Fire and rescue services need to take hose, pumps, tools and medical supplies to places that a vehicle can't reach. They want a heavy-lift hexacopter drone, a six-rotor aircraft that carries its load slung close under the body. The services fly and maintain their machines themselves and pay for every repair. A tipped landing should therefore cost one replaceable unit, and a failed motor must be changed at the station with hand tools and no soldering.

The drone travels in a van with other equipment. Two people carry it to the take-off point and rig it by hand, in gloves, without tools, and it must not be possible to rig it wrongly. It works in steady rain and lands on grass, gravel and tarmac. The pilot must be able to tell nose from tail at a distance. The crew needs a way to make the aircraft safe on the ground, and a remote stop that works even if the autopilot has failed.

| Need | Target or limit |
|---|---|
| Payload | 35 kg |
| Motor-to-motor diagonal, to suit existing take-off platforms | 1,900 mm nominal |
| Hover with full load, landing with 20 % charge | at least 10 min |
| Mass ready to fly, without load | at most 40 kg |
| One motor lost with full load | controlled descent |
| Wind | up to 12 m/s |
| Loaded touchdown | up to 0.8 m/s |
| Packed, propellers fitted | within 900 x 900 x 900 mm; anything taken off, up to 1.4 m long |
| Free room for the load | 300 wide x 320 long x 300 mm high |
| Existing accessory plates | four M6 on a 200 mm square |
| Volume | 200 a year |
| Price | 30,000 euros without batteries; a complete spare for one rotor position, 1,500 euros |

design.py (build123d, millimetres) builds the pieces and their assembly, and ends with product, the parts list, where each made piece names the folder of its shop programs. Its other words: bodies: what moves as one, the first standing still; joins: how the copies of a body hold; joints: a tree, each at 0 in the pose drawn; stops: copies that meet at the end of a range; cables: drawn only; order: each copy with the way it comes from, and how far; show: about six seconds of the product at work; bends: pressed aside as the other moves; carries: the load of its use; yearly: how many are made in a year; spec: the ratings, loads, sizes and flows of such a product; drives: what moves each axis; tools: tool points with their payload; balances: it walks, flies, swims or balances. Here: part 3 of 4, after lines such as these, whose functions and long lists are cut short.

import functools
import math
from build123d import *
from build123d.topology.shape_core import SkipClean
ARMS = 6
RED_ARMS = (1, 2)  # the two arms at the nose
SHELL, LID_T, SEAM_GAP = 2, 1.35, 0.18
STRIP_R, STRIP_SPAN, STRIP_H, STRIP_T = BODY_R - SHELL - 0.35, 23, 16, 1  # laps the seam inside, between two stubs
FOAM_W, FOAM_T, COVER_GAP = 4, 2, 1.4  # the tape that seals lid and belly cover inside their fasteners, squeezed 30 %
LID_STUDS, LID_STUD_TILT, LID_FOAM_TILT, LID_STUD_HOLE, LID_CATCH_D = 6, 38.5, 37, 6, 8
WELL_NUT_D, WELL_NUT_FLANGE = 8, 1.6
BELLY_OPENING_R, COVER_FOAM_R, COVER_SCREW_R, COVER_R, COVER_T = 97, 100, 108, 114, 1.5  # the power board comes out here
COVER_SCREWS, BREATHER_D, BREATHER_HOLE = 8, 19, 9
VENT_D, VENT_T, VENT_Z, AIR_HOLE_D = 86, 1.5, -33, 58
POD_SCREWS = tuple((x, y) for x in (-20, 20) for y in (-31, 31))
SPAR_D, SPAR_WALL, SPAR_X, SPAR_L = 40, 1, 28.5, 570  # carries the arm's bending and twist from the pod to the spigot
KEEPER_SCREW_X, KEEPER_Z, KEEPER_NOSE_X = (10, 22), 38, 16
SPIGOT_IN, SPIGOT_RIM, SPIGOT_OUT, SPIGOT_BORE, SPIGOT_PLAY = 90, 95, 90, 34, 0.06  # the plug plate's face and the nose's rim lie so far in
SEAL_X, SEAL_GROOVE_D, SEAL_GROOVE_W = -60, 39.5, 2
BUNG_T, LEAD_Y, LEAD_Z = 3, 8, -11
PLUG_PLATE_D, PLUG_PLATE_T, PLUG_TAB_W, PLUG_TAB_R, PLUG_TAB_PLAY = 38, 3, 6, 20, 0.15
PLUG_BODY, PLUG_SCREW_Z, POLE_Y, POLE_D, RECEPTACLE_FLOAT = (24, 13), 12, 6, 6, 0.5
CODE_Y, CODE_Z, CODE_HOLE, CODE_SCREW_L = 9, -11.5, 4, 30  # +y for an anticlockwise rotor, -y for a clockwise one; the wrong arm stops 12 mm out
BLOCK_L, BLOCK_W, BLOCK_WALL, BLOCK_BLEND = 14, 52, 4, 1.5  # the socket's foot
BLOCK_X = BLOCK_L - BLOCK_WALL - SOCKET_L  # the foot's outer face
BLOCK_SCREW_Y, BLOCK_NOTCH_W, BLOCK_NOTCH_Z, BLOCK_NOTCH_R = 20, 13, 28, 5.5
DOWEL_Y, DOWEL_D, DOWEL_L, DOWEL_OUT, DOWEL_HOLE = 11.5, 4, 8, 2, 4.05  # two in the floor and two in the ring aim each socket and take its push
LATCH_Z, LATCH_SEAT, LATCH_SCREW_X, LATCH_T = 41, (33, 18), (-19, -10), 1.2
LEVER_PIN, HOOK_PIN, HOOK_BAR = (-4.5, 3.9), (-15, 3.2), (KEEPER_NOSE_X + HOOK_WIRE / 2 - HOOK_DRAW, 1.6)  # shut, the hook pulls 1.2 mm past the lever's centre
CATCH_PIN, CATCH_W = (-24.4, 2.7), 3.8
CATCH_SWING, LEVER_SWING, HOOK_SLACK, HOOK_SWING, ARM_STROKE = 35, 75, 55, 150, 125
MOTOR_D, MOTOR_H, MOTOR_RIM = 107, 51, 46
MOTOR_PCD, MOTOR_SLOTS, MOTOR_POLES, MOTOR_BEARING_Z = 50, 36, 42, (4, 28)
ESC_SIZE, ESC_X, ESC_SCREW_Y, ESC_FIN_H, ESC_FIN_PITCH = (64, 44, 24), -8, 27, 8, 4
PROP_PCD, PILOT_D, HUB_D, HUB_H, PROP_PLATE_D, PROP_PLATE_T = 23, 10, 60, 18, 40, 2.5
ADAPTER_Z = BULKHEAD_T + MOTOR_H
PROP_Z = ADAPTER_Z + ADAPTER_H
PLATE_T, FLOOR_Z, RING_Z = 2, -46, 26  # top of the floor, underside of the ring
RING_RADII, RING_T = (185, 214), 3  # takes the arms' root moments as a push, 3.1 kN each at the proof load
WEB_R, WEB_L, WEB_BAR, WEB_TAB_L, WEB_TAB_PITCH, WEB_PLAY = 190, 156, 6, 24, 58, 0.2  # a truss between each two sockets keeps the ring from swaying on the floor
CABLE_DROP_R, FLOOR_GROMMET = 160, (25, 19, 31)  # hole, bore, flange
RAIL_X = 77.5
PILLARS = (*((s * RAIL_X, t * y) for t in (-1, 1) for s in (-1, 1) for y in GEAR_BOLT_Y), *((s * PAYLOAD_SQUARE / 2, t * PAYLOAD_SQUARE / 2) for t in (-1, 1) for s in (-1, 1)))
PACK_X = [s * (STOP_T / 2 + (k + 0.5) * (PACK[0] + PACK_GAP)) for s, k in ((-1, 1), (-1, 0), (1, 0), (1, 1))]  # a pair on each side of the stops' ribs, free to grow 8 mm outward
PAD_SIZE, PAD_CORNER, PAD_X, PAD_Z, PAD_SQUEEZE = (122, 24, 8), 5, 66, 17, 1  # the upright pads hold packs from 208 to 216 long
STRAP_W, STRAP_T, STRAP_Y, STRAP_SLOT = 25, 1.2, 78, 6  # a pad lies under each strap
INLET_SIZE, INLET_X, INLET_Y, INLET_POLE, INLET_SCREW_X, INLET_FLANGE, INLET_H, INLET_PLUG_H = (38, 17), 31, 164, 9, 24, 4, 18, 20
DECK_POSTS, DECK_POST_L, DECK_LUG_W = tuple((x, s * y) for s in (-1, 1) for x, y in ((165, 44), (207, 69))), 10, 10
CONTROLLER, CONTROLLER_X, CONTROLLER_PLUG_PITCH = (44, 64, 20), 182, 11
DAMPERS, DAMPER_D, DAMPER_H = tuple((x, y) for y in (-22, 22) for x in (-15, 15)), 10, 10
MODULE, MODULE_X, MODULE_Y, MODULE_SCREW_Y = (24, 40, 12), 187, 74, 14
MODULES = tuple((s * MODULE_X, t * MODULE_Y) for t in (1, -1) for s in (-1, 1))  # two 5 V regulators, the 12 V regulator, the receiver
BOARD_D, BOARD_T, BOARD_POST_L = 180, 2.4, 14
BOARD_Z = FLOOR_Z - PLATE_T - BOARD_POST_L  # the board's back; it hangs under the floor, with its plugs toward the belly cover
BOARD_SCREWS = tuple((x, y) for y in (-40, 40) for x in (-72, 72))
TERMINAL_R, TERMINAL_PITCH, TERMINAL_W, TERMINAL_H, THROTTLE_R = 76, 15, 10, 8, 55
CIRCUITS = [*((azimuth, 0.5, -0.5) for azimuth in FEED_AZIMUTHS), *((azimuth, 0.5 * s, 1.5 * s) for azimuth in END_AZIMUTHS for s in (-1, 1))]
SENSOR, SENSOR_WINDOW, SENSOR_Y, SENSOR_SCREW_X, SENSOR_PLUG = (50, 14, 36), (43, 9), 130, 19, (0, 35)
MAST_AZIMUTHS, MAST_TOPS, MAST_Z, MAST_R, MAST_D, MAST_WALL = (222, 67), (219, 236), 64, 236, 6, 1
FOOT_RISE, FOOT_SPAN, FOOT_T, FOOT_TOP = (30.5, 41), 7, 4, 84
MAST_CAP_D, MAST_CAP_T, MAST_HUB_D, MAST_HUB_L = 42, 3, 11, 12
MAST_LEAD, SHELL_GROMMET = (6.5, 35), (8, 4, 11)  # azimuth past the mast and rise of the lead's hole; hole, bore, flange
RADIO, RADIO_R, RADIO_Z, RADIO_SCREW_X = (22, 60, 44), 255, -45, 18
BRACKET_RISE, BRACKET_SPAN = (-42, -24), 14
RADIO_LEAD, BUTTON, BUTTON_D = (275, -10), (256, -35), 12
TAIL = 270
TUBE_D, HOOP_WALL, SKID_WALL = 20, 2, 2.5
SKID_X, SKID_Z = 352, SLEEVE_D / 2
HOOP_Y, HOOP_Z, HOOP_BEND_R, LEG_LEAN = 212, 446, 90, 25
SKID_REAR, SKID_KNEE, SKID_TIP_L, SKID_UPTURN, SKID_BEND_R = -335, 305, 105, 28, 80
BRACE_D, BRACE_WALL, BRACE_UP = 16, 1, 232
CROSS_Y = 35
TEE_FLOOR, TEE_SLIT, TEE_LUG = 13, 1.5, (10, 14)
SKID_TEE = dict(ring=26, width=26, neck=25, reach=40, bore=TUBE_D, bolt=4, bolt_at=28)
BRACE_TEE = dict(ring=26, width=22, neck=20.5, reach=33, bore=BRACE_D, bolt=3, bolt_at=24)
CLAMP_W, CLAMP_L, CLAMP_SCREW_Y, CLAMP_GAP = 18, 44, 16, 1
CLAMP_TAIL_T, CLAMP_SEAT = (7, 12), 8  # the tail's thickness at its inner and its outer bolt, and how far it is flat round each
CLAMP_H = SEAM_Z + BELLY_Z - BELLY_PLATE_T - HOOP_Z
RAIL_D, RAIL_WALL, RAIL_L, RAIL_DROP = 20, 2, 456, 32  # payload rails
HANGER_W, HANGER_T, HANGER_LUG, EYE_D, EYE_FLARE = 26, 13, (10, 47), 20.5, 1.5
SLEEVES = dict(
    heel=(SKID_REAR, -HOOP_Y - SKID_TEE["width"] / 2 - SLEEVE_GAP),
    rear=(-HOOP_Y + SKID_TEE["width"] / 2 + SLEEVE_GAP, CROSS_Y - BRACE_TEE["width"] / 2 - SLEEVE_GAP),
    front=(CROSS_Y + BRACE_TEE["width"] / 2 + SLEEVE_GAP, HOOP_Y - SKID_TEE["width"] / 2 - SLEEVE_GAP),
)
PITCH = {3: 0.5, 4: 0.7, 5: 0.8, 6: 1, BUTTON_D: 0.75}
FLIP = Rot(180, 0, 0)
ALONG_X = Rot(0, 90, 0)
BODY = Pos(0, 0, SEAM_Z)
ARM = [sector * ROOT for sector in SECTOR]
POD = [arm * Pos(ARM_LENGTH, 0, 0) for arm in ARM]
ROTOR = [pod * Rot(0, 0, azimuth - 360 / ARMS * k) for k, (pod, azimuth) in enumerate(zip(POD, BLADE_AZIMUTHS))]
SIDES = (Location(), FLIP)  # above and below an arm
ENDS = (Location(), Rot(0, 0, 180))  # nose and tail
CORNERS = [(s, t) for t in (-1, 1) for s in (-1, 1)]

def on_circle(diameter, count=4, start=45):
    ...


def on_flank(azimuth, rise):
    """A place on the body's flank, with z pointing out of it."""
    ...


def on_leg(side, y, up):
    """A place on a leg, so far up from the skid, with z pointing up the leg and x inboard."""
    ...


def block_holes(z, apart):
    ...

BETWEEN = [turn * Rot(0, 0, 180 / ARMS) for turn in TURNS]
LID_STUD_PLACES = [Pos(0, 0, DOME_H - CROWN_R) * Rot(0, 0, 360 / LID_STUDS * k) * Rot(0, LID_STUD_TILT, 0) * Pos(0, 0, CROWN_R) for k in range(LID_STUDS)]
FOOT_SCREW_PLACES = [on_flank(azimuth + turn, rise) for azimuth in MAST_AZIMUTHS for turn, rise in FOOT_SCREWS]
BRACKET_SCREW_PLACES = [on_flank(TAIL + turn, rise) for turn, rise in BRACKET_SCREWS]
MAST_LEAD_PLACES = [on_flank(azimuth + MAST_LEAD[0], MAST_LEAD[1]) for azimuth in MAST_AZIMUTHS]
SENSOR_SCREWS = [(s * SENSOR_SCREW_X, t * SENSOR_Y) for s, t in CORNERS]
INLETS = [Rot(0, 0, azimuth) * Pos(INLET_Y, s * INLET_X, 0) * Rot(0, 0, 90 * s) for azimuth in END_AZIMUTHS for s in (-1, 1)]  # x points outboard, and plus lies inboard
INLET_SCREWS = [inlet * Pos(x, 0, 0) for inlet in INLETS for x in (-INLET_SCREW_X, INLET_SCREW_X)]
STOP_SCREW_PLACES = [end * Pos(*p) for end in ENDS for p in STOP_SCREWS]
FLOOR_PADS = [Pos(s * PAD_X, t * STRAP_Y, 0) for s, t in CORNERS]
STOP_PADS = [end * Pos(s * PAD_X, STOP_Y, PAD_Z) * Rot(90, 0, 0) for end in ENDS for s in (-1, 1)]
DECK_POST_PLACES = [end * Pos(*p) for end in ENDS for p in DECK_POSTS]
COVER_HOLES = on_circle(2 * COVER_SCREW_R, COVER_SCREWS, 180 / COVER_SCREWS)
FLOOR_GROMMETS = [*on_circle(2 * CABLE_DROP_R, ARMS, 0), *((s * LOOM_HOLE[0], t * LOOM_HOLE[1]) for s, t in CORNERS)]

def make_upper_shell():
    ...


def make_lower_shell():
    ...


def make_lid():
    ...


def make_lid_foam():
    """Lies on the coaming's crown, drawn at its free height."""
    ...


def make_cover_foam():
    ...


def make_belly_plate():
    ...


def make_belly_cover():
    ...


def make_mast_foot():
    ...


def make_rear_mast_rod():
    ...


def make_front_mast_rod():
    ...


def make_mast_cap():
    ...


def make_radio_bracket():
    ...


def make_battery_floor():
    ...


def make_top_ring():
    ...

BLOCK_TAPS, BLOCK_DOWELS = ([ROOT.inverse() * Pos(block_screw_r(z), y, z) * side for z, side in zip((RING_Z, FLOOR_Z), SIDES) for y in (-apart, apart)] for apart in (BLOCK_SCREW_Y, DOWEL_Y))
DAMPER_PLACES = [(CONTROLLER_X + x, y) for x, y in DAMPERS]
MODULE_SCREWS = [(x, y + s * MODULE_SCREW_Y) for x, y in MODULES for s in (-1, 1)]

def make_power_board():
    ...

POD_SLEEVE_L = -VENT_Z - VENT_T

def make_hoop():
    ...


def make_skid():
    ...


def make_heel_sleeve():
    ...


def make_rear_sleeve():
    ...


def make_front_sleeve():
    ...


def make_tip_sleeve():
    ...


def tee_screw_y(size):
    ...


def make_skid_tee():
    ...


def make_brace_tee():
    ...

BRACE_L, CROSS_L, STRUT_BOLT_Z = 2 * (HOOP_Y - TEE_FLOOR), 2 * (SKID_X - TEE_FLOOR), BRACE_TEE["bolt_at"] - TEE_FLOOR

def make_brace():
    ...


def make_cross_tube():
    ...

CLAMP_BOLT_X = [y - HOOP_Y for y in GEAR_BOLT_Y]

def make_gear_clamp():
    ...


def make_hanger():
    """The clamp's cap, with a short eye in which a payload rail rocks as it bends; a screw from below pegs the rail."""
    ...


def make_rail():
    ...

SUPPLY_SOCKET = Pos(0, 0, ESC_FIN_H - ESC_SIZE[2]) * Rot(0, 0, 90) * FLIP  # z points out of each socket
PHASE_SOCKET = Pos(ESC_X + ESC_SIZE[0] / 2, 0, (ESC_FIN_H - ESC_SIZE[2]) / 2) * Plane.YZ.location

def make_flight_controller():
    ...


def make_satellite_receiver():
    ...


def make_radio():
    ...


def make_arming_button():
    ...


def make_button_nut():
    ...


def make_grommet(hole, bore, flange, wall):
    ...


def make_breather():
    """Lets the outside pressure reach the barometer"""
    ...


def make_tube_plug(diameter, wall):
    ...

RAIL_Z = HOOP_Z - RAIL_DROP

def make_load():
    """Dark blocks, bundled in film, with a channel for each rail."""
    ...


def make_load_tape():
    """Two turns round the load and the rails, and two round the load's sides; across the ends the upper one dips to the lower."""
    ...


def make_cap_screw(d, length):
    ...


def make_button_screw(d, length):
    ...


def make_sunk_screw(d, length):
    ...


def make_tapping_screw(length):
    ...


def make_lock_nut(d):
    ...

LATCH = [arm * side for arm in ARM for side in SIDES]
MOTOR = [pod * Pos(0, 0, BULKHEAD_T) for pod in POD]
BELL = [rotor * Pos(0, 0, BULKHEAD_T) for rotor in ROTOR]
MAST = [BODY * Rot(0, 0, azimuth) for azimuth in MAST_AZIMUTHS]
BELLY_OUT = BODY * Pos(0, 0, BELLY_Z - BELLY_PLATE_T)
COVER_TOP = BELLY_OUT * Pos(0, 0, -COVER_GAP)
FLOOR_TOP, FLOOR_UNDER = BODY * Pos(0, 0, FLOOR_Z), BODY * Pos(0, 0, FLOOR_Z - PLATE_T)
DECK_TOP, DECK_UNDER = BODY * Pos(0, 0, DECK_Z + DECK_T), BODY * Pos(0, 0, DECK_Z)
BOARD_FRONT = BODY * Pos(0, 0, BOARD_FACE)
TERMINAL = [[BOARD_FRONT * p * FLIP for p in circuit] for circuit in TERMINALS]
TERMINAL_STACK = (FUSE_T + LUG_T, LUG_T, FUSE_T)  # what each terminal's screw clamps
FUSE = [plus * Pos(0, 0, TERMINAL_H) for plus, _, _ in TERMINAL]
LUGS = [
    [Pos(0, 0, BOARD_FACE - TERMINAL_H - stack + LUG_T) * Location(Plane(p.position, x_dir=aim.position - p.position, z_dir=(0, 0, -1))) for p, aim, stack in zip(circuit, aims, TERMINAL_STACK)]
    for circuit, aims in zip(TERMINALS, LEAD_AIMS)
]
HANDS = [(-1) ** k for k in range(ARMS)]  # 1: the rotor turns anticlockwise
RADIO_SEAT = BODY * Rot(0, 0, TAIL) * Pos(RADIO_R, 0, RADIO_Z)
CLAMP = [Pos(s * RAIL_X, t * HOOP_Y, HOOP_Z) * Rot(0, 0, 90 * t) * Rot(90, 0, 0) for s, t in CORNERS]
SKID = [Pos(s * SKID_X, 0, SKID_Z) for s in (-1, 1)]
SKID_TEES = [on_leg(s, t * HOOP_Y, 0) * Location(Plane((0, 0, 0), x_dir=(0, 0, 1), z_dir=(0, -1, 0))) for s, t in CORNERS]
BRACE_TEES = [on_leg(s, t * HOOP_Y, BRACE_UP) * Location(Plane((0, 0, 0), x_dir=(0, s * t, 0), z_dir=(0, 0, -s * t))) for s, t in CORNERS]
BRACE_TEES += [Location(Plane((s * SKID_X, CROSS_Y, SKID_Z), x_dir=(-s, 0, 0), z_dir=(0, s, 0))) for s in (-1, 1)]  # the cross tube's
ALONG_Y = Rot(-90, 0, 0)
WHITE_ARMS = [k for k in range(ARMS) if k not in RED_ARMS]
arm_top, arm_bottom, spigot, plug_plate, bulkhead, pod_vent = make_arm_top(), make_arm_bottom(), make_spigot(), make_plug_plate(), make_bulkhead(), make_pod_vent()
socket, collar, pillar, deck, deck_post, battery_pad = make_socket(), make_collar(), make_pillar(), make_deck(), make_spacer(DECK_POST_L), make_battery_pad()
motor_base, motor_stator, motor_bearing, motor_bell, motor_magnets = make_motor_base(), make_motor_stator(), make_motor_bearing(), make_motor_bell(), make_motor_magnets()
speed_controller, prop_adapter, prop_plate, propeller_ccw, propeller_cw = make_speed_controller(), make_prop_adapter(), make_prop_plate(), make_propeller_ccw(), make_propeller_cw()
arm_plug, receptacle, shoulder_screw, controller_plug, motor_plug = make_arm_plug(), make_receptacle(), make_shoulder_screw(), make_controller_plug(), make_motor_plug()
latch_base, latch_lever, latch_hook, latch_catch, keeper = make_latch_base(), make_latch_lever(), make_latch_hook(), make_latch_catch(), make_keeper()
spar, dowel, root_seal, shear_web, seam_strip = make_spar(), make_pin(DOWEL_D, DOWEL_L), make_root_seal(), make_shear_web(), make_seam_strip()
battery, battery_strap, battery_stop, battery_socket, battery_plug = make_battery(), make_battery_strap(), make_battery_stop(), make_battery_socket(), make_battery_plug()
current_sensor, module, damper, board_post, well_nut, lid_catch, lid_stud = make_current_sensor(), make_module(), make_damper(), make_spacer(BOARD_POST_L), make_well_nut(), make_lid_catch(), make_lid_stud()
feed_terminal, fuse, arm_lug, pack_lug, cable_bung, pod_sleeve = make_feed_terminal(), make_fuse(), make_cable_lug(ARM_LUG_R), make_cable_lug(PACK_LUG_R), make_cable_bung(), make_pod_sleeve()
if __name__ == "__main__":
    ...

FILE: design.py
    grommet, floor_grommet = make_grommet(*SHELL_GROMMET, SHELL), make_grommet(*FLOOR_GROMMET, PLATE_T)
    mast_foot, mast_cap, satellite_receiver = make_mast_foot(), make_mast_cap(), make_satellite_receiver()
    hoop, skid, skid_tee, brace_tee, brace, gear_clamp, hanger, rail = make_hoop(), make_skid(), make_skid_tee(), make_brace_tee(), make_brace(), make_gear_clamp(), make_hanger(), make_rail()
    heel_sleeve, rear_sleeve, front_sleeve, tip_sleeve = make_heel_sleeve(), make_rear_sleeve(), make_front_sleeve(), make_tip_sleeve()
    skid_plug, rail_plug = make_tube_plug(TUBE_D, SKID_WALL), make_tube_plug(RAIL_D, RAIL_WALL)
    inside = Pos(0, 0, -SHELL) * FLIP

    assembly = Compound(children=[
        BODY * make_lower_shell(),  # Lower shell-1
        BODY * make_upper_shell(),  # Upper shell-1
        *[BODY * between * Rot(0, 0, -STRIP_SPAN / 2) * seam_strip for between in BETWEEN],  # Seam strip
        BODY * make_lid(),  # Lid-1
        BODY * make_lid_foam(),  # Lid gasket-1
        *[BODY * p * Pos(0, 0, -LID_T - COVER_GAP) * lid_catch for p in LID_STUD_PLACES],  # Lid catch
        *[BODY * p * lid_stud for p in LID_STUD_PLACES],  # Lid stud
        BELLY_OUT * make_belly_plate(),  # Belly plate-1
        BELLY_OUT * FLIP * make_cover_foam(),  # Cover gasket-1
        *[BELLY_OUT * Pos(*p) * FLIP * well_nut for p in COVER_HOLES],  # Cover nut
        COVER_TOP * Pos(0, 0, -COVER_T) * make_belly_cover(),  # Belly cover-1
        COVER_TOP * make_breather(),  # Breather-1
        *[COVER_TOP * Pos(*p, -COVER_T) * FLIP * make_button_screw(4, 16) for p in COVER_HOLES],  # Cover screw
        FLOOR_UNDER * make_battery_floor(),  # Battery floor-1
        BODY * Pos(0, 0, RING_Z) * make_top_ring(),  # Top ring-1
        *[BODY * between * Pos(WEB_R - PLATE_T / 2, 0, (RING_Z + FLOOR_Z) / 2) * Plane.YZ.location * shear_web for between in BETWEEN],  # Shear web
        *[FLOOR_TOP * Pos(*p) * floor_grommet for p in FLOOR_GROMMETS],  # Floor grommet
        *[FLOOR_UNDER * p * FLIP * make_button_screw(6, 12) for p in block_holes(FLOOR_Z, BLOCK_SCREW_Y)],  # Floor screw
        *[BODY * Pos(0, 0, RING_Z + RING_T) * p * make_button_screw(6, 12) for p in block_holes(RING_Z, BLOCK_SCREW_Y)],  # Ring screw
        *[arm * socket for arm in ARM],  # Socket
        *[arm * p * Pos(0, 0, DOWEL_OUT - DOWEL_L) * dowel for arm in ARM for p in BLOCK_DOWELS],  # Dowel
        *[arm * collar for arm in ARM],  # Collar
        *[arm * Pos(BLOCK_X - BLOCK_L, 0, 0) * receptacle for arm in ARM],  # Receptacle
        *[p * Pos(BLOCK_X - BLOCK_L, 0, PLUG_SCREW_Z) * Rot(0, -90, 0) * shoulder_screw for p in LATCH],  # Receptacle screw
        *[arm * Pos(BLOCK_X - BLOCK_L, hand * CODE_Y, CODE_Z) * Rot(0, -90, 0) * make_button_screw(3, CODE_SCREW_L) for arm, hand in zip(ARM, HANDS)],  # Coding screw
        *[p * Pos(0, 0, LATCH_Z) * latch_base for p in LATCH],  # Latch base
        *[p * Pos(0, 0, LATCH_Z) * latch_lever for p in LATCH],  # Latch lever
        *[p * Pos(0, 0, LATCH_Z) * latch_hook for p in LATCH],  # Latch hook
        *[p * Pos(0, 0, LATCH_Z) * latch_catch for p in LATCH],  # Latch catch
        *[p * Pos(x, 0, LATCH_Z + LATCH_T) * make_tapping_screw(9.5) for p in LATCH for x in LATCH_SCREW_X],  # Latch screw
        *[BELLY_OUT * Pos(*p) * pillar for p in PILLARS],  # Pillar
        *[FLOOR_TOP * Pos(*p) * make_button_screw(6, 12) for p in PILLARS],  # Pillar screw

        *[FLOOR_UNDER * Pos(*p) * FLIP * board_post for p in BOARD_SCREWS],  # Board post
        *[FLOOR_TOP * Pos(*p) * make_button_screw(3, 8) for p in BOARD_SCREWS],  # Post screw
        BODY * Pos(0, 0, BOARD_Z) * FLIP * make_power_board(),  # Power board-1
        *[BOARD_FRONT * Pos(*p) * FLIP * make_button_screw(3, 8) for p in BOARD_SCREWS],  # Board screw
        *[p * feed_terminal for circuit in TERMINAL for p in circuit],  # Feed terminal
        *[p * fuse for p in FUSE[:ARMS]],  # Arm fuse
        *[p * fuse for p in FUSE[ARMS:]],  # Main fuse
        *[BODY * p * arm_lug for pair in LUGS[:ARMS] for p in pair],  # Arm lug
        *[BODY * p * pack_lug for pair in LUGS[ARMS:] for p in pair],  # Cable lug
        *[p * Pos(0, 0, TERMINAL_H + stack) * make_button_screw(5, 8) for circuit in TERMINAL for p, stack in zip(circuit, TERMINAL_STACK)],  # Terminal screw
        *[FLOOR_UNDER * end * Pos(0, SENSOR_Y, 0) * FLIP * current_sensor for end in ENDS],  # Current sensor
        *[FLOOR_TOP * Pos(*p) * make_button_screw(3, 8) for p in SENSOR_SCREWS],  # Sensor screw
        *[FLOOR_TOP * p * battery_socket for p in INLETS],  # Battery socket
        *[FLOOR_TOP * p * make_button_screw(3, 6) for p in INLET_SCREWS],  # Socket screw
        *[FLOOR_TOP * p * Pos(0, 0, INLET_H) * battery_plug for p in INLETS],  # Battery plug
        *[FLOOR_TOP * p * battery_pad for p in (*FLOOR_PADS, *STOP_PADS)],  # Battery pad
        *[FLOOR_TOP * end * battery_stop for end in ENDS],  # Battery stop
        *[FLOOR_UNDER * p * FLIP * make_tapping_screw(13) for p in STOP_SCREW_PLACES],  # Stop screw
        *[FLOOR_TOP * Pos(x, 0, PAD_SIZE[2]) * battery for x in PACK_X],  # Battery
        *[FLOOR_TOP * Pos(0, y, 0) * battery_strap for y in (-STRAP_Y, STRAP_Y)],  # Battery strap
        *[BODY * Pos(0, 0, RING_Z + RING_T) * p * deck_post for p in DECK_POST_PLACES],  # Deck post
        *[BODY * Pos(0, 0, RING_Z) * p * FLIP * make_button_screw(3, 8) for p in DECK_POST_PLACES],  # Deck post screw
        *[DECK_UNDER * end * deck for end in ENDS],  # Deck
        *[DECK_TOP * p * make_button_screw(3, 6) for p in DECK_POST_PLACES],  # Deck screw
        *[DECK_TOP * Pos(*p) * damper for p in DAMPER_PLACES],  # Damper
        DECK_TOP * Pos(CONTROLLER_X, 0, DAMPER_H) * make_flight_controller(),  # Flight controller-1
        *[DECK_TOP * Pos(*p) * module for p in MODULES[:2]],  # Regulator 5 V
        DECK_TOP * Pos(*MODULES[2]) * module,  # Regulator 12 V-1
        DECK_TOP * Pos(*MODULES[3]) * module,  # Receiver-1
        *[DECK_UNDER * Pos(*p) * FLIP * make_button_screw(3, 6) for p in (*DAMPER_PLACES, *MODULE_SCREWS)],  # Avionics screw
        *[mast * mast_foot for mast in MAST],  # Mast foot
        *[BODY * p * Pos(0, 0, FOOT_T) * make_button_screw(3, 12) for p in (*FOOT_SCREW_PLACES, *BRACKET_SCREW_PLACES)],  # Shell screw
        *[BODY * p * Pos(0, 0, -0.03) * inside * make_lock_nut(3) for p in (*FOOT_SCREW_PLACES, *BRACKET_SCREW_PLACES)],  # Shell nut
        MAST[0] * Pos(MAST_R, 0, MAST_Z) * make_rear_mast_rod(),  # Rear mast rod-1
        MAST[1] * Pos(MAST_R, 0, MAST_Z) * make_front_mast_rod(),  # Front mast rod-1
        *[mast * Pos(MAST_R, 0, top) * mast_cap for mast, top in zip(MAST, MAST_TOPS)],  # Mast cap
        *[mast * Pos(MAST_R, 0, top + MAST_CAP_T) * satellite_receiver for mast, top in zip(MAST, MAST_TOPS)],  # Satellite receiver
        *[BODY * p * grommet for p in (*MAST_LEAD_PLACES, on_flank(*RADIO_LEAD))],  # Grommet
        BODY * Rot(0, 0, TAIL) * make_radio_bracket(),  # Radio bracket-1
        RADIO_SEAT * make_radio(),  # Radio-1
        *[RADIO_SEAT * Pos(0, y, -4) * FLIP * make_button_screw(3, 8) for y in (-RADIO_SCREW_X, RADIO_SCREW_X)],  # Radio screw
        BODY * on_flank(*BUTTON) * make_arming_button(),  # Arming button-1
        BODY * on_flank(*BUTTON) * Pos(0, 0, -0.25) * inside * make_button_nut(),  # Button nut-1
        *[ARM[k] * arm_top for k in WHITE_ARMS],  # White arm top
        *[ARM[k] * arm_bottom for k in WHITE_ARMS],  # White arm bottom
        *[ARM[k] * arm_top for k in RED_ARMS],  # Red arm top
        *[ARM[k] * arm_bottom for k in RED_ARMS],  # Red arm bottom
        *[arm * ALONG_X * spigot for arm in ARM],  # Spigot
        *[arm * Pos(SPAR_X, 0, 0) * ALONG_X * spar for arm in ARM],  # Spar
        *[arm * Pos(SEAL_X, 0, 0) * ALONG_X * root_seal for arm in ARM],  # Root seal
        *[arm * Pos(SPAR_X + SPAR_L - BUNG_T, 0, 0) * ALONG_X * cable_bung for arm in ARM],  # Cable bung
        *[arm * Pos((hand < 0) * PLUG_PLATE_T - SPIGOT_IN, 0, 0) * ENDS[hand < 0] * ALONG_X * plug_plate for arm, hand in zip(ARM, HANDS)],  # Plug plate
        *[arm * Pos(-SPIGOT_IN, 0, 0) * arm_plug for arm in ARM],  # Arm plug
        *[p * Pos(-SPIGOT_IN - 2, 0, PLUG_SCREW_Z) * Rot(0, -90, 0) * make_button_screw(3, 6) for p in LATCH],  # Plug screw
        *[p * Pos(0, 0, KEEPER_Z) * keeper for p in LATCH],  # Keeper
        *[p * Pos(x, 0, LATCH_Z) * make_sunk_screw(3, 25) for p in LATCH for x in KEEPER_SCREW_X],  # Keeper screw
        *[pod * bulkhead for pod in POD],  # Bulkhead
        *[pod * Pos(0, 0, VENT_Z) * pod_vent for pod in POD],  # Pod vent
        *[pod * Pos(*p, -POD_SLEEVE_L) * pod_sleeve for pod in POD for p in POD_SCREWS],  # Pod sleeve
        *[pod * Pos(*p, VENT_Z) * FLIP * make_button_screw(4, 40) for pod in POD for p in POD_SCREWS],  # Pod screw
        *[pod * speed_controller for pod in POD],  # Speed controller
        *[pod * SUPPLY_SOCKET * controller_plug for pod in POD],  # Controller plug
        *[pod * PHASE_SOCKET * motor_plug for pod in POD],  # Motor plug
        *[pod * Pos(0, y, -3) * FLIP * make_button_screw(3, 8) for pod in POD for y in (-ESC_SCREW_Y, ESC_SCREW_Y)],  # Controller screw
        *[p * motor_base for p in MOTOR],  # Motor base
        *[p * motor_stator for p in MOTOR],  # Motor stator
        *[p * Pos(0, 0, z) * motor_bearing for p in MOTOR for z in MOTOR_BEARING_Z],  # Motor bearing
        *[p * motor_bell for p in BELL],  # Motor bell
        *[p * motor_magnets for p in BELL],  # Motor magnets
        *[pod * Pos(*p) * FLIP * make_sunk_screw(4, 12) for pod in POD for p in on_circle(MOTOR_PCD)],  # Motor screw
        *[rotor * Pos(0, 0, ADAPTER_Z) * prop_adapter for rotor in ROTOR],  # Prop adapter
        *[rotor * Pos(0, 0, PROP_Z) * propeller_ccw for rotor in ROTOR[::2]],  # Propeller CCW
        *[rotor * Pos(0, 0, PROP_Z) * propeller_cw for rotor in ROTOR[1::2]],  # Propeller CW
        *[rotor * Pos(0, 0, PROP_Z + HUB_H) * prop_plate for rotor in ROTOR],  # Prop plate
        *[rotor * Pos(*p, PROP_Z + HUB_H + PROP_PLATE_T) * make_cap_screw(4, 50) for rotor in ROTOR for p in on_circle(PROP_PCD)],  # Prop screw
        *[Pos(0, t * HOOP_Y, 0) * hoop for t in (-1, 1)],  # Hoop
        *[p * gear_clamp for p in CLAMP],  # Gear clamp
        *[p * hanger for p in CLAMP],  # Hanger
        *[p * Pos(x, CLAMP_H, 0) * ALONG_Y * make_button_screw(5, 25) for p in CLAMP for x in (-CLAMP_SCREW_Y, CLAMP_SCREW_Y)],  # Clamp screw
        *[p * Pos(CLAMP_BOLT_X[0], CLAMP_H - CLAMP_TAIL_T[0], 0) * Rot(90, 0, 0) * make_cap_screw(6, 20) for p in CLAMP],  # Gear bolt
        *[p * Pos(CLAMP_BOLT_X[1], CLAMP_H - CLAMP_TAIL_T[1], 0) * Rot(90, 0, 0) * make_cap_screw(6, 25) for p in CLAMP],  # Long gear bolt
        *[Pos(s * RAIL_X, -RAIL_L / 2, RAIL_Z) * ALONG_Y * rail for s in (-1, 1)],  # Rail
        *[Pos(s * RAIL_X, t * RAIL_L / 2, RAIL_Z) * Rot(-90 * t, 0, 0) * rail_plug for s, t in CORNERS],  # Rail plug
        *[p * Pos(0, -CLAMP_GAP / 2 - HANGER_LUG[1], 0) * Rot(90, 0, 0) * make_button_screw(4, 8) for p in CLAMP],  # Rail screw
        *[on_leg(s, s * (HOOP_Y - TEE_FLOOR), BRACE_UP) * ALONG_Y * brace for s in (-1, 1)],  # Brace
        *[p * brace_tee for p in BRACE_TEES],  # Brace tee
        *[p * Pos(BRACE_TEE["bolt_at"], 0, BRACE_TEE["neck"] / 2) * make_button_screw(3, 25) for p in BRACE_TEES],  # Brace bolt
        *[p * Pos(BRACE_TEE["bolt_at"], 0, -BRACE_TEE["neck"] / 2) * FLIP * make_lock_nut(3) for p in BRACE_TEES],  # Brace nut
        *[p * skid for p in SKID],  # Skid
        *[p * skid_tee for p in SKID_TEES],  # Skid tee
        *[p * Pos(SKID_TEE["bolt_at"], 0, SKID_TEE["neck"] / 2) * make_button_screw(4, 35) for p in SKID_TEES],  # Leg bolt
        *[p * Pos(SKID_TEE["bolt_at"], 0, -SKID_TEE["neck"] / 2) * FLIP * make_lock_nut(4) for p in SKID_TEES],  # Leg nut
        *[p * Pos(-TEE_LUG[1] / 2, tee_screw_y(size), 0) * Rot(0, -90, 0) * make_cap_screw(4, 14) for places, size in ((BRACE_TEES, BRACE_TEE), (SKID_TEES, SKID_TEE)) for p in places],  # Tee screw
        *[p * Pos(0, SLEEVES["heel"][0], 0) * ALONG_Y * heel_sleeve for p in SKID],  # Heel sleeve
        *[p * Pos(0, SLEEVES["rear"][0], 0) * ALONG_Y * rear_sleeve for p in SKID],  # Rear sleeve
        *[p * Pos(0, SLEEVES["front"][0], 0) * ALONG_Y * front_sleeve for p in SKID],  # Front sleeve
        *[p * tip_sleeve for p in SKID],  # Tip sleeve
        *[p * Pos(0, SKID_REAR, 0) * Rot(90, 0, 0) * skid_plug for p in SKID],  # Skid plug
        Pos(-CROSS_L / 2, CROSS_Y, SKID_Z) * ALONG_X * make_cross_tube(),  # Cross tube-1
        Pos(0, 0, 0) * make_load(),  # Load-1
        Pos(0, 0, 0) * make_load_tape(),  # Load tape-1
    ])


# ================================================================ the product
def names(piece, first, count=1):
    return [f"{piece}-{first + k}" for k in range(count)]


def share(piece, k, each=1):
    """The copies of a piece that belong to the k-th arm, corner or side."""
    return names(piece, each * k + 1, each)


def arm_halves(k):
    colour, group = ("Red", RED_ARMS) if k in RED_ARMS else ("White", WHITE_ARMS)
    return [f"{colour} arm {half}-{group.index(k) + 1}" for half in ("top", "bottom")]


def propeller(k):
    return f"Propeller {'CW' if k % 2 else 'CCW'}-{k // 2 + 1}"


def point(place, *xyz):
    return [round(v, 3) for v in (place * Pos(*xyz)).position] if xyz else [round(v, 3) for v in place.position]


def way(place, *xyz):
    return [round(v, 5) for v in (place * Pos(*xyz)).position - place.position]


def put(copies, place, direction, travel):
    return {"put": copies if isinstance(copies, list) else [copies], "from": way(place, *direction), "travel": travel}


def each(piece, first, places, direction, travel):
    return [put(name, place, direction, travel) for name, place in zip(names(piece, first, len(places)), places)]


def group(name, first, *steps):
    return {"group": name, "steps": [{"put": first if isinstance(first, list) else [first]}, *steps]}


def made(folder, material, finish, **more):
    return {"folder": folder, "material": material, "finish": finish, **more}


def bought(name, material, finish, grams, **more):
    return {"bought": name, "material": material, "finish": finish, "grams": grams, **more}


def tapped(d, spots, start, end, male=False):
    return [{"male": male, "d": d, "pitch": PITCH[d], "from": [*p, start], "to": [*p, end]} for p in spots]


def cable(body, place, d, finish, *corners):
    """A cable that runs straight between its corners and rounds each of them."""
    corners = [Vector(*c) for c in corners]
    through = [(corners[0], (corners[1] - corners[0]).normalized())]
    for a, b, c in zip(corners, corners[1:], corners[2:]):
        before, after = (b - a).normalized(), (c - b).normalized()
        reach = 3.3 * d * math.tan(math.radians(before.get_angle(after)) / 2)
        reach = max(reach, min((b - a).length, (c - b).length, 60) / 3)
        through += [(p, v) for p, v in ((b - before * reach, before), (b + after * reach, after)) if (p - through[-1][0]).length > 0.5]
    if (corners[-1] - through[-1][0]).length > 0.5:
        through.append((corners[-1], through[-1][1]))
    return {"d": d, "finish": finish, "through": [[body, point(place, *p), way(place, *v)] for p, v in through]}


PLUS_X, MINUS_X, PLUS_Y, MINUS_Y, PLUS_Z, MINUS_Z = (1, 0, 0), (-1, 0, 0), (0, 1, 0), (0, -1, 0), (0, 0, 1), (0, 0, -1)
AL, HARD_AL, BLACK_AL = "aluminium 6061-T6", "aluminium 7075-T6", "#222328 anodised aluminium"
MOTOR_NAME = "brushless outrunner motor 107 x 51, 100 rpm/V, 44.4 V, 65 A rated, 100 A peak"
LATCH_NAME = "adjustable toggle latch 55 mm with a safety catch, a threaded spring wire bail and friction pivots, set to 170 N of draw"
CONNECTOR_NAME = "keyed blind-mate connector, 2 x 100 A, 150 A peak, + 4 signal poles"
INLET_NAME = "keyed anti-spark battery connector, 2 x 120 A, 200 A peak, + 4 signal poles"

PIECES = {
    "Lower shell": made("lower_shell", "PC", "white paint"),
    "Upper shell": made("upper_shell", "PC", "white paint"),
    "Seam strip": made("seam_strip", "PC", "clear"),
    "Lid": made("lid", "PC", "white paint"),
    "Belly plate": made("belly_plate", "phenolic laminate", "black plastic"),
    "Belly cover": made("belly_cover", "phenolic laminate", "black plastic"),
    "Battery floor": made("battery_floor", HARD_AL, BLACK_AL),
    "Top ring": made("top_ring", HARD_AL, BLACK_AL),
    "Shear web": made("shear_web", HARD_AL, BLACK_AL),
    "Deck": made("deck", HARD_AL, BLACK_AL),
    "Socket": made("socket", AL, "aluminium"),
    "Collar": made("collar", "PA6-GF30", "white paint"),
    "Pillar": made("pillar", AL, "aluminium"),
    "Battery pad": made("battery_pad", "foam", "dark grey plastic"),
    "Battery stop": made("battery_stop", "PA12", "#b9b6b0 plastic"),
    "Power board": made("power_board", "FR4", "#1c6b35 plastic"),
    "Mast foot": made("mast_foot", "PA12", "#2f62c4 plastic"),
    "Rear mast rod": made("rear_mast_rod", HARD_AL, BLACK_AL),
    "Front mast rod": made("front_mast_rod", HARD_AL, BLACK_AL),
    "Mast cap": made("mast_cap", AL, BLACK_AL),
    "Radio bracket": made("radio_bracket", "PA12", "#b9b6b0 plastic"),
    **{f"{colour} arm {half}": made(f"arm_{half}", "PA6-GF30", paint) for colour, paint in (("White", "white paint"), ("Red", "#dc2a20 paint")) for half in ("top", "bottom")},
    "Spigot": made("spigot", HARD_AL, "aluminium"),
    "Plug plate": made("plug_plate", AL, "aluminium"),
    "Cable bung": made("cable_bung", "rubber EPDM", "black rubber"),
    "Pod sleeve": made("pod_sleeve", AL, "aluminium"),
    "Bulkhead": made("bulkhead", HARD_AL, "aluminium"),
    "Pod vent": made("pod_vent", HARD_AL, BLACK_AL),
    "Prop adapter": made("prop_adapter", AL, BLACK_AL),
    "Prop plate": made("prop_plate", AL, BLACK_AL),
    "Hoop": made("hoop", AL, "aluminium"),
    "Gear clamp": made("gear_clamp", AL, BLACK_AL),
    "Hanger": made("hanger", AL, BLACK_AL),
    "Rail": made("rail", HARD_AL, BLACK_AL),
    "Brace": made("brace", AL, "aluminium"),
    "Brace tee": made("brace_tee", AL, BLACK_AL),
    "Skid": made("skid", AL, "aluminium"),
    "Skid tee": made("skid_tee", AL, BLACK_AL),
    "Cross tube": made("cross_tube", AL, "aluminium"),
    "Heel sleeve": made("heel_sleeve", "foam", "#2b2d2e plastic"),
    "Rear sleeve": made("rear_sleeve", "foam", "#2b2d2e plastic"),
    "Front sleeve": made("front_sleeve", "foam", "#d23c3c plastic"),
    "Tip sleeve": bought("foam grip 20 x 40 x 200 with a closed end", "foam", "#d23c3c plastic", 21),
    "Spar": bought("roll-wrapped carbon tube 40 x 38 x 570, 0 and 45 degree plies", HARD_AL, "#1c1d22 plastic", 107),
    "Motor base": bought(MOTOR_NAME, AL, BLACK_AL, 120, threads=tapped(4, on_circle(MOTOR_PCD), 0, 8)),
    "Motor stator": bought(MOTOR_NAME, "copper", "copper", 470),
    "Motor bearing": bought(MOTOR_NAME, "bearing steel 100Cr6", "steel", 16),
    "Motor bell": bought(MOTOR_NAME, AL, "#22242c paint", 180, threads=tapped(4, on_circle(PROP_PCD), MOTOR_H, MOTOR_H - 12)),
    "Motor magnets": bought(MOTOR_NAME, "mild steel S235", "nickel", 104),
    "Speed controller": bought("brushless speed controller 6 to 14 cells, 120 A, current limit set to 100 A, potted, with sockets for supply and motor", AL, "#30343a paint", 130),
    "Controller plug": bought("sealed keyed angle connector, 2 x 100 A, 150 A peak, + 4 signal poles, female", "PA6-GF30", "#d9a520 plastic", 12),
    "Motor plug": bought("sealed keyed locking angle connector, 3 x 100 A, female", "PA6-GF30", "#d9a520 plastic", 6),
    "Propeller CCW": bought("carbon propeller 34 x 11.5 inch, anticlockwise", "PA6-GF30", "#1c1d22 plastic", 150),
    "Propeller CW": bought("carbon propeller 34 x 11.5 inch, clockwise", "PA6-GF30", "#1c1d22 plastic", 150),
    "Arm plug": bought(CONNECTOR_NAME + ", male", "PA6-GF30", "#d9a520 plastic", 12),
    "Receptacle": bought(CONNECTOR_NAME + ", female", "PA6-GF30", "#d9a520 plastic", 13),
    "Receptacle screw": bought("shoulder screw M3 x 4, shoulder 4 x 2.1", "stainless steel 304", "steel", 1, threads=tapped(3, [(0, 0)], 0, -BLOCK_WALL, True)),
    "Latch base": bought(LATCH_NAME, "stainless steel 304", "blackened steel", 4),
    "Latch lever": bought(LATCH_NAME, "stainless steel 304", "blackened steel", 4),
    "Latch hook": bought(LATCH_NAME, "stainless spring steel 301", "blackened steel", 4.5, flexible=True),
    "Latch catch": bought(LATCH_NAME, "stainless steel 304", "blackened steel", 0.5),
    "Keeper": bought("latch keeper 21 x 10", "stainless steel 304", "blackened steel", 5),
    "Battery": bought("smart lithium-polymer battery pack 12S 44.4 V 15 Ah 15 C, with protection, thermistor, balancer, CAN and an output switch with run and stop inputs", "PVC", "#27303c plastic", 3375),
    "Battery strap": bought("hook-and-loop webbing strap 25 x 1000", "fabric", "#c8501e plastic", 15),
    "Battery socket": bought(INLET_NAME + ", panel half", "PA6-GF30", "black plastic", 22, threads=tapped(3, [(-INLET_SCREW_X, 0), (INLET_SCREW_X, 0)], -PLATE_T, -PLATE_T - INLET_FLANGE)),
    "Battery plug": bought(INLET_NAME + ", cable half", "PA6-GF30", "#d9a520 plastic", 22),
    "Feed terminal": bought("M5 press-fit power terminal, 16 pins, 160 A", "brass C360", "tin", 5.5, threads=tapped(5, [(0, 0)], TERMINAL_H, 0.2)),
    "Arm fuse": bought("MIDI bolt-down fuse 80 A 58 V", "copper", "white plastic", 5),
    "Main fuse": bought("MIDI bolt-down fuse 100 A 58 V", "copper", "#3a62c0 plastic", 5),
    "Arm lug": bought("tinned copper cable lug 6 mm2, M5", "copper", "tin", 2.3),
    "Cable lug": bought("tinned copper cable lug 10 mm2, M5", "copper", "tin", 3),
    "Current sensor": bought("Hall current sensor 400 A, 5 V", "PBT-GF30", "#2a4fa0 plastic", 32, threads=tapped(3, [(-SENSOR_SCREW_X, 0), (SENSOR_SCREW_X, 0)], 0, 7)),
    "Flight controller": bought("flight controller 5 V 3 W, three inertial units and barometer, two supply inputs", AL, "#e07818 paint", 70, threads=tapped(3, DAMPERS, 0, 6)),
    **{piece: bought(name, AL, finish, 20, threads=tapped(3, [(0, -MODULE_SCREW_Y), (0, MODULE_SCREW_Y)], 0, 6)) for piece, name, finish in (
        ("Regulator 5 V", "step-down regulator 60 V to 5 V 5 A", "#a02020 paint"),
        ("Regulator 12 V", "step-down regulator 60 V to 12 V 5 A", "#204080 paint"),
        ("Receiver", "radio-control receiver 2.4 GHz 5 V, with a switched output", "#303030 paint"),
    )},
    "Damper": bought("silicone gel vibration mount 10 x 10, 0.15 N/mm, M3 male and female", "silicone", "#4080c0 plastic", 2, threads=[*tapped(3, [(0, 0)], 0, 5), *tapped(3, [(0, 0)], DAMPER_H, DAMPER_H + 5, True)]),
    "Board post": bought("nylon hexagon spacer M3 x 14", "PA6", "white plastic", 0.4, threads=tapped(3, [(0, 0)], 0, BOARD_POST_L)),
    "Deck post": bought("aluminium hexagon spacer M3 x 10", AL, "aluminium", 0.5, threads=tapped(3, [(0, 0)], 0, DECK_POST_L)),
    "Satellite receiver": bought("satellite receiver with compass 5 V, 56 mm", "ABS", "white plastic", 35),
    "Radio": bought("data radio 12 V 3 W", AL, "#a4a8aa paint", 75, threads=tapped(3, [(0, -RADIO_SCREW_X), (0, RADIO_SCREW_X)], 0, 6)),
    "Arming button": bought("latching changeover panel push button 12 mm, 5 V, IP67, with a guard collar and a panel seal", "PA6", "#30323a plastic", 5, threads=tapped(BUTTON_D, [(0, 0)], 0, -10, True)),
    "Button nut": bought("panel nut M12 x 0.75", "brass C360", "nickel", 1.3, threads=tapped(BUTTON_D, [(0, 0)], 0, 2)),
    "Grommet": bought("rubber grommet 8 x 4", "rubber EPDM", "light grey plastic", 0.4),
    "Floor grommet": bought("rubber grommet 25 x 19", "rubber EPDM", "black rubber", 2),
    "Cover nut": bought("rubber well nut M4", "rubber EPDM", "black rubber", 1.5, threads=tapped(4, [(0, 0)], WELL_NUT_FLANGE, -12)),
    "Lid catch": bought("snap-in receptacle 8 mm for a quarter-turn stud", "acetal (POM)", "black plastic", 0.5),
    "Lid stud": bought("push-to-close quarter-turn stud 4 mm with a bail", "stainless steel 304", "white paint", 2.4),
    **{piece: bought("self-adhesive closed-cell foam tape 4 x 2", "foam", "dark grey plastic", grams) for piece, grams in (("Lid gasket", 1.4), ("Cover gasket", 0.8))},
    "Breather": bought("self-adhesive membrane vent 19 mm on a polyester carrier", "PET", "white plastic", 0.1),
    "Skid plug": bought("rubber plug for tube 20 x 2.5", "rubber EPDM", "#55585a plastic", 2),
    "Rail plug": bought("rubber plug for tube 20 x 2", "rubber EPDM", "black plastic", 2),
    "Load": bought("load: ballast blocks in film", "HDPE", "#34363a plastic", 35000, prop=True),
    "Load tape": bought("cloth tape, wound", "fabric", "#aea176 plastic", 80, prop=True),
    "Root seal": {"bought": "ORING 39x1.5"},
    "Dowel": {"bought": "ISO2338 4x8"},
    **{piece: {"bought": standard} for standard, pieces in {
        "ISO7380 M3x6": ("Plug screw", "Socket screw", "Avionics screw", "Deck screw"),
        "ISO7380 M3x8": ("Board screw", "Post screw", "Sensor screw", "Radio screw", "Controller screw", "Deck post screw"),
        "ISO7380 M3x12": ("Shell screw",),
        "ISO7380 M3x25": ("Brace bolt",),
        "ISO7380 M3x30": ("Coding screw",),
        "ISO7380 M4x8": ("Rail screw",),
        "ISO7380 M4x16": ("Cover screw",),
        "ISO7380 M4x35": ("Leg bolt",),
        "ISO7380 M4x40": ("Pod screw",),
        "ISO7380 M5x8": ("Terminal screw",),
        "ISO7380 M5x25": ("Clamp screw",),
        "ISO7380 M6x12": ("Pillar screw", "Floor screw", "Ring screw"),
        "ISO4762 M4x14": ("Tee screw",),
        "ISO4762 M4x50": ("Prop screw",),
        "ISO4762 M6x20": ("Gear bolt",),
        "ISO4762 M6x25": ("Long gear bolt",),
        "ISO10642 M3x25": ("Keeper screw",),
        "ISO10642 M4x12": ("Motor screw",),
        "ISO10511 M3": ("Brace nut", "Shell nut"),
        "ISO10511 M4": ("Leg nut",),
        "TAPPING 2.9x9.5": ("Latch screw",),
        "TAPPING 2.9x13": ("Stop screw",),
    }.items() for piece in pieces},
}

BODIES, JOINTS, JOINS, DRIVES = {"frame": []}, [], [], []
for k, (arm, pod) in enumerate(zip(ARM, POD)):
    n = k + 1
    top, bottom = arm_halves(k)
    latches = [[f"{side} {part} {n}" for part in ("catch", "lever", "hook")] for side in ("upper", "lower")]
    BODIES[f"arm {n}"] = [top, bottom, *(copy for piece, count in (
        ("Spigot", 1), ("Spar", 1), ("Root seal", 1), ("Cable bung", 1), ("Plug plate", 1), ("Arm plug", 1), ("Plug screw", 2), ("Keeper", 2), ("Keeper screw", 4), ("Bulkhead", 1),
        ("Pod vent", 1), ("Pod sleeve", 4), ("Pod screw", 4), ("Speed controller", 1), ("Controller screw", 2), ("Controller plug", 1), ("Motor plug", 1),
        ("Motor base", 1), ("Motor stator", 1), ("Motor bearing", 2), ("Motor screw", 4),
    ) for copy in share(piece, k, count))]
    BODIES[f"rotor {n}"] = [f"Motor bell-{n}", f"Motor magnets-{n}", f"Prop adapter-{n}", propeller(k), f"Prop plate-{n}", *share("Prop screw", k, 4)]
    for i, ((catch, lever, hook), side) in enumerate(zip(latches, SIDES), 2 * k + 1):
        BODIES[catch], BODIES[lever], BODIES[hook] = [f"Latch catch-{i}"], [f"Latch lever-{i}"], [f"Latch hook-{i}"]
        # the catch frees the lever; the hook turns back on its lever as that rises, and both stay where they are put, so that one hand opens the two latches in turn
        JOINTS += [
            {"name": catch, "type": "hinge", "on": "frame", "moves": catch, "at": point(arm * side, CATCH_PIN[0], 0, LATCH_Z + CATCH_PIN[1]), "axis": way(arm * side, *PLUS_Y), "range": [0, CATCH_SWING],
             "holds_by": [f"Latch base-{i}", f"Latch catch-{i}"]},
            {"name": lever, "type": "hinge", "on": "frame", "moves": lever, "at": point(arm * side, LEVER_PIN[0], 0, LATCH_Z + LEVER_PIN[1]), "axis": way(arm * side, *PLUS_Y), "range": [0, LEVER_SWING],
             "after": {catch: CATCH_SWING, hook: HOOK_SLACK}, "holds_by": [f"Latch base-{i}", f"Latch lever-{i}"]},
            {"name": hook, "type": "hinge", "on": lever, "moves": hook, "at": point(arm * side, HOOK_PIN[0], 0, LATCH_Z + HOOK_PIN[1]), "axis": way(arm * side, *MINUS_Y), "range": [0, HOOK_SWING],
             "holds_by": [f"Latch lever-{i}", f"Latch hook-{i}"]},
        ]
    JOINTS += [
        # both latches draw the arm's shoulder against the socket, and the upper one is named for the two
        {"name": f"arm {n}", "type": "slide", "on": "frame", "moves": f"arm {n}", "at": point(arm), "axis": way(arm, *PLUS_X), "range": [0, ARM_STROKE], "comes_out": True,
         "after": {joint: swing for latch in latches for joint, swing in zip(latch, (CATCH_SWING, LEVER_SWING, HOOK_SWING))}, "holds_by": [f"Latch hook-{2 * k + 1}", f"Keeper-{2 * k + 1}"]},
        {"name": f"rotor {n}", "type": "hinge", "on": f"arm {n}", "moves": f"rotor {n}", "at": point(pod, 0, 0, ADAPTER_Z), "axis": way(pod, 0, 0, HANDS[k])},
    ]
    # 100 rpm/V is 0.095 N m an ampere: 6.2 N m at 65 A, against 4.9 in a loaded hover; full throttle on 44.4 V is 3900 rpm and 9 N m, at 94 A
    DRIVES.append({"joint": f"rotor {n}", "by": [f"Motor stator-{n}", f"Motor bell-{n}"], "rated": 6.2, "peak": 9, "speed": 3900 * 6, "brake": False})
    JOINS += [[a, b, "glue"] for a, b in (
        (top, bottom), *((half, f"{piece}-{n}") for half in (top, bottom) for piece in ("Spigot", "Spar")), (f"Spar-{n}", f"Spigot-{n}"), (f"Plug plate-{n}", f"Spigot-{n}"), (f"Cable bung-{n}", f"Spar-{n}"),
        *((sleeve_copy, bottom) for sleeve_copy in share("Pod sleeve", k, 4)),
        # the collar's bond also fills the gaps round its latch seats, and is not drawn
        (f"Collar-{n}", f"Socket-{n}"), (f"Collar-{n}", "Lower shell-1"), (f"Collar-{n}", "Upper shell-1"),
        (f"Seam strip-{n}", "Lower shell-1"), (f"Seam strip-{n}", "Upper shell-1"), (f"Shear web-{n}", "Battery floor-1"), (f"Shear web-{n}", "Top ring-1"),
    )]
    JOINS += [[dowel_copy, f"Socket-{n}", "press"] for dowel_copy in share("Dowel", k, len(BLOCK_DOWELS))]
JOINS += [[f"Battery plug-{n}", f"Battery socket-{n}", "press"] for n in range(1, len(INLETS) + 1)]
JOINS += [[f"{plug}-{n}", f"Speed controller-{n}", "press"] for n in range(1, ARMS + 1) for plug in ("Controller plug", "Motor plug")]
JOINS += [[terminal, "Power board-1", "press"] for terminal in names("Feed terminal", 1, 3 * len(CIRCUITS))]
JOINS += [join for n in range(1, LID_STUDS + 1) for join in ([f"Lid catch-{n}", "Upper shell-1", "snap"], [f"Lid stud-{n}", f"Lid catch-{n}", "snap"])]

JOINS += [[a, b, "glue"] for a, b in (
    ("Upper shell-1", "Lower shell-1"), ("Belly plate-1", "Lower shell-1"), ("Lid gasket-1", "Upper shell-1"), ("Cover gasket-1", "Belly plate-1"), ("Breather-1", "Belly cover-1"),
    *((pillar_copy, "Lower shell-1") for pillar_copy in names("Pillar", 1, len(PILLARS))),
)]
JOINS += [[nut, "Lower shell-1", "press"] for nut in names("Cover nut", 1, COVER_SCREWS)]
for k, (s, t) in enumerate(CORNERS):
    n, hoop_n, side_n = k + 1, (t + 3) // 2, (s + 3) // 2
    JOINS += [
        [f"Hanger-{n}", f"Hoop-{hoop_n}", "clamp"], [f"Brace tee-{n}", f"Hoop-{hoop_n}", "clamp"], [f"Skid tee-{n}", f"Skid-{side_n}", "clamp"], [f"Rail plug-{n}", f"Rail-{side_n}", "press"],
        [f"Battery pad-{n}", "Battery floor-1", "glue"], [f"Battery pad-{n + len(FLOOR_PADS)}", f"Battery stop-{k // 2 + 1}", "glue"],
    ]
    # the strap runs through the floor and shuts by hook and loop; it draws the packs together and down on their pads
    JOINS += [[f"Battery strap-{hoop_n}", f"Battery-{1 if s < 0 else len(PACK_X)}", "tie"], *([pack, f"Battery pad-{n}", "rests"] for pack in share("Battery", side_n - 1, 2))]
# mast feet and radio bracket are bedded in silicone, which seals their screw holes and is not drawn
MAST_RODS = ("Rear mast rod-1", "Front mast rod-1")
for n, rod in enumerate(MAST_RODS, 1):
    JOINS += [[rod, f"Mast foot-{n}", "glue"], [f"Mast cap-{n}", rod, "glue"], [f"Satellite receiver-{n}", f"Mast cap-{n}", "glue"], [f"Brace tee-{n + 4}", f"Skid-{n}", "clamp"]]
    JOINS += [[f"{piece}-{n}", f"Skid-{n}", "press"] for piece in ("Heel sleeve", "Rear sleeve", "Front sleeve", "Tip sleeve", "Skid plug")]
    JOINS.append(["Load tape-1", f"Rail-{n}", "rests"])


def arm_order(k):
    n, arm, pod, (top, bottom) = k + 1, ARM[k], POD[k], arm_halves(k)
    sides = LATCH[2 * k:2 * k + 2]
    return [
        group(f"spigot {n}", f"Spigot-{n}",
              put(f"Root seal-{n}", arm, MINUS_X, 60), put(f"Plug plate-{n}", arm, MINUS_X, 30),
              put(f"Arm plug-{n}", arm, MINUS_X, 40), put(share("Plug screw", k, 2), arm, MINUS_X, 30), put(f"Spar-{n}", arm, PLUS_X, SPIGOT_OUT), put(f"Cable bung-{n}", arm, PLUS_X, 10)),
        group(f"drive {n}", f"Bulkhead-{n}",
              put([f"Motor base-{n}", f"Motor stator-{n}", *share("Motor bearing", k, 2), f"Motor bell-{n}", f"Motor magnets-{n}"], pod, PLUS_Z, 20),
              put(share("Motor screw", k, 4), pod, MINUS_Z, 20), put(f"Speed controller-{n}", pod, MINUS_Z, 20), put(share("Controller screw", k, 2), pod, MINUS_Z, 35),
              put(f"Motor plug-{n}", pod, PLUS_X, 15)),
        group(f"arm {n}", bottom,
              put(share("Pod sleeve", k, 4), pod, PLUS_Z, 40), put(f"@spigot {n}", arm, PLUS_Z, 40), put(top, arm, PLUS_Z, 40),
              *each("Keeper", 2 * k + 1, sides, PLUS_Z, 15),
              *(put(share("Keeper screw", 2 * k + i, 2), side, PLUS_Z, 35) for i, side in enumerate(sides)),
              # the arm's leads lie ready in the pod, and their plug goes in through the air hole; for a repair, vent and plug come off and the drive lifts out
              put(f"@drive {n}", pod, PLUS_Z, 80), put(f"Controller plug-{n}", pod, MINUS_Z, 30), put(f"Pod vent-{n}", pod, MINUS_Z, 15), put(share("Pod screw", k, 4), pod, MINUS_Z, 50)),
        put(f"@arm {n}", arm, PLUS_X, ARM_STROKE + 10),
        *({"put": [f"Latch {part}-{i}" for part in ("base", "lever", "hook", "catch")], "path": [way(side, 2, 0, 0), way(side, 0, 0, 20)]} for i, side in enumerate(sides, 2 * k + 1)),
        *(put(share("Latch screw", 2 * k + i, 2), side, PLUS_Z, 20) for i, side in enumerate(sides)),
    ]


def root_order(k):
    n, arm = k + 1, ARM[k]
    dowels = share("Dowel", k, len(BLOCK_DOWELS))
    return group(f"root {n}", f"Socket-{n}",
                 put(dowels[:2], BODY, PLUS_Z, 15), put(dowels[2:], BODY, MINUS_Z, 15), put(f"Collar-{n}", arm, PLUS_X, 45),
                 put(f"Receptacle-{n}", arm, MINUS_X, 20), put(share("Receptacle screw", k, 2), arm, MINUS_X, 20), put(f"Coding screw-{n}", arm, MINUS_X, CODE_SCREW_L + 5))


def gear_order(k):
    """The k-th hoop under the belly."""
    return [
        group(f"hoop {k + 1}", f"Hoop-{k + 1}", put(share("Gear clamp", k, 2), BODY, PLUS_Z, 20), put(share("Hanger", k, 2), BODY, MINUS_Z, 20), put(share("Clamp screw", k, 4), BODY, PLUS_Z, 35)),
        put(f"@hoop {k + 1}", BODY, MINUS_Z, 30), put([*share("Gear bolt", k, 2), *share("Long gear bolt", k, 2)], BODY, MINUS_Z, 35),
    ]


def bolted(bolt, nut, tees, indices):
    return [step for c in indices for step in (put(f"{bolt}-{c + 1}", tees[c], PLUS_Z, 40), put(f"{nut}-{c + 1}", tees[c], MINUS_Z, 10))]


def side_order(k):
    """The brace and the two feet of the k-th side."""
    n, leg, corners = k + 1, on_leg(2 * k - 1, 0, 0), (k, k + 2)
    return [
        group(f"brace {n}", f"Brace-{n}", put(f"Brace tee-{n}", BODY, MINUS_Y, 30), put(f"Brace tee-{n + 2}", BODY, PLUS_Y, 30), *bolted("Brace bolt", "Brace nut", BRACE_TEES, corners)),
        put(f"@brace {n}", leg, MINUS_Z, BRACE_UP + 10), *(put(f"Tee screw-{c + 1}", BRACE_TEES[c], MINUS_X, 20) for c in corners),
        put([f"Skid tee-{c + 1}" for c in corners], leg, MINUS_Z, 40), *bolted("Leg bolt", "Leg nut", SKID_TEES, corners),
    ]


def skid_order(k):
    """The k-th skid is pushed in from the nose, through its three tees and the sleeves between them."""
    n = k + 1
    return [
        put([f"Rear sleeve-{n}", f"Front sleeve-{n}"], BODY, MINUS_Z, 40),
        group(f"skid {n}", f"Skid-{n}", {"put": [f"Tip sleeve-{n}"], "along": f"Skid-{n}"}), put(f"@skid {n}", BODY, PLUS_Y, 570),
        put(f"Heel sleeve-{n}", BODY, MINUS_Y, 120), put(f"Skid plug-{n}", BODY, MINUS_Y, 20),
        put(f"Tee screw-{n + 4}", BRACE_TEES[k + 4], MINUS_X, 20), *(put(f"Tee screw-{c + 7}", SKID_TEES[c], MINUS_X, 20) for c in (k, k + 2)),
    ]


ORDER = [
    {"put": ["Lower shell-1"]},
    put("Radio bracket-1", on_flank(TAIL, sum(BRACKET_RISE) / 2), PLUS_Z, 30), *each("Shell screw", 9, BRACKET_SCREW_PLACES, PLUS_Z, 20), *each("Shell nut", 9, BRACKET_SCREW_PLACES, MINUS_Z, 10),
    put("Grommet-3", on_flank(*RADIO_LEAD), PLUS_Z, 10), put("Arming button-1", on_flank(*BUTTON), PLUS_Z, 20), put("Button nut-1", on_flank(*BUTTON), MINUS_Z, 15),
    put("Radio-1", BODY, MINUS_Y, 40), put(names("Radio screw", 1, 2), BODY, MINUS_Z, 15),
    *each("Seam strip", 1, BETWEEN, MINUS_X, 10),
    put("Belly plate-1", BODY, MINUS_Z, 20), put(["Cover gasket-1", *names("Cover nut", 1, COVER_SCREWS)], BODY, MINUS_Z, 20),
    *(root_order(k) for k in range(ARMS)),
    *(group(f"stop {k + 1}", f"Battery stop-{k + 1}", put(names("Battery pad", len(FLOOR_PADS) + 2 * k + 1, 2), end, MINUS_Y, 15)) for k, end in enumerate(ENDS)),
    group("ring", "Top ring-1", put(names("Deck post", 1, len(DECK_POST_PLACES)), BODY, PLUS_Z, 15), put(names("Deck post screw", 1, len(DECK_POST_PLACES)), BODY, MINUS_Z, 15)),
    group("controller", "Flight controller-1", put(names("Damper", 1, 4), BODY, MINUS_Z, 10)),
    group("right deck", "Deck-1",
          put(["Regulator 5 V-2", "Receiver-1"], BODY, PLUS_Z, 20), put([*names("Avionics screw", 7, 2), *names("Avionics screw", 11, 2)], BODY, MINUS_Z, 15),
          put("@controller", BODY, PLUS_Z, 20), put(names("Avionics screw", 1, 4), BODY, MINUS_Z, 15)),
    group("left deck", "Deck-2", put(["Regulator 5 V-1", "Regulator 12 V-1"], BODY, PLUS_Z, 20), put([*names("Avionics screw", 5, 2), *names("Avionics screw", 9, 2)], BODY, MINUS_Z, 15)),
    group("frame", "Battery floor-1",
          put([*names("Pillar", 1, len(PILLARS)), *names("Board post", 1, 4), *names("Current sensor", 1, 2), *names("Battery socket", 1, len(INLETS))], BODY, MINUS_Z, 30),
          put([*names("Pillar screw", 1, len(PILLARS)), *names("Post screw", 1, 4), *names("Sensor screw", 1, 4), *names("Socket screw", 1, len(INLET_SCREWS))], BODY, PLUS_Z, 20),
          put([*names("Floor grommet", 1, len(FLOOR_GROMMETS)), *names("Battery pad", 1, len(FLOOR_PADS))], BODY, PLUS_Z, 30),
          *(put(f"@stop {n}", BODY, PLUS_Z, 30) for n in (1, 2)), put(names("Stop screw", 1, len(STOP_SCREW_PLACES)), BODY, MINUS_Z, 50),
          # the straps go through the floor while it lies open, and are shut over the packs later
          {"put": names("Battery strap", 1, 2), "in_place": "threaded"},
          *(put(f"@root {k + 1}", BODY, PLUS_Z, 20) for k in range(ARMS)), put(names("Floor screw", 1, 2 * ARMS), BODY, MINUS_Z, 50),
          put(names("Shear web", 1, ARMS), BODY, PLUS_Z, 80), put("@ring", BODY, PLUS_Z, 30), put(names("Ring screw", 1, 2 * ARMS), BODY, PLUS_Z, 20),
          # for a repair a deck comes out through the hatch; its outer screws then take a short key
          put("@right deck", BODY, PLUS_Z, 30), put("@left deck", BODY, PLUS_Z, 30), put(names("Deck screw", 1, len(DECK_POST_PLACES)), BODY, PLUS_Z, 30)),
    put("@frame", BODY, PLUS_Z, 120),
    *(group(f"mast {n}", f"Mast foot-{n}", *(put(copy, BODY, PLUS_Z, 30) for copy in (rod, f"Mast cap-{n}", f"Satellite receiver-{n}"))) for n, rod in enumerate(MAST_RODS, 1)),
    group("top", "Upper shell-1",
          *(put(f"@mast {n}", mast, PLUS_X, 30) for n, mast in enumerate(MAST, 1)), *each("Shell screw", 1, FOOT_SCREW_PLACES, PLUS_Z, 20), *each("Shell nut", 1, FOOT_SCREW_PLACES, MINUS_Z, 10),
          *each("Grommet", 1, MAST_LEAD_PLACES, PLUS_Z, 10), *each("Lid catch", 1, LID_STUD_PLACES, PLUS_Z, 20), put("Lid gasket-1", BODY, PLUS_Z, 30)),
    put("@top", BODY, PLUS_Z, 100),
    # the board, its fuses and its lugs go in through the belly, as they come out for repair
    group("board", "Power board-1", put(names("Feed terminal", 1, 3 * len(CIRCUITS)), BODY, MINUS_Z, 20)),
    put("@board", BODY, MINUS_Z, 60), put(names("Board screw", 1, 4), BODY, MINUS_Z, 50),
    put([*names("Arm fuse", 1, ARMS), *names("Main fuse", 1, len(INLETS))], BODY, MINUS_Z, 40),
    *({"put": lugs, "path": [way(Rot(0, 0, azimuth), *move) for move in ((0, 0, -9), (-8, 0, 0), (0, 0, -30))]}
      for lugs, (azimuth, _, _) in zip((*(share("Arm lug", k, 2) for k in range(ARMS)), *(share("Cable lug", k, 2) for k in range(len(INLETS)))), CIRCUITS)),
    put(names("Terminal screw", 1, 3 * len(CIRCUITS)), BODY, MINUS_Z, 40),
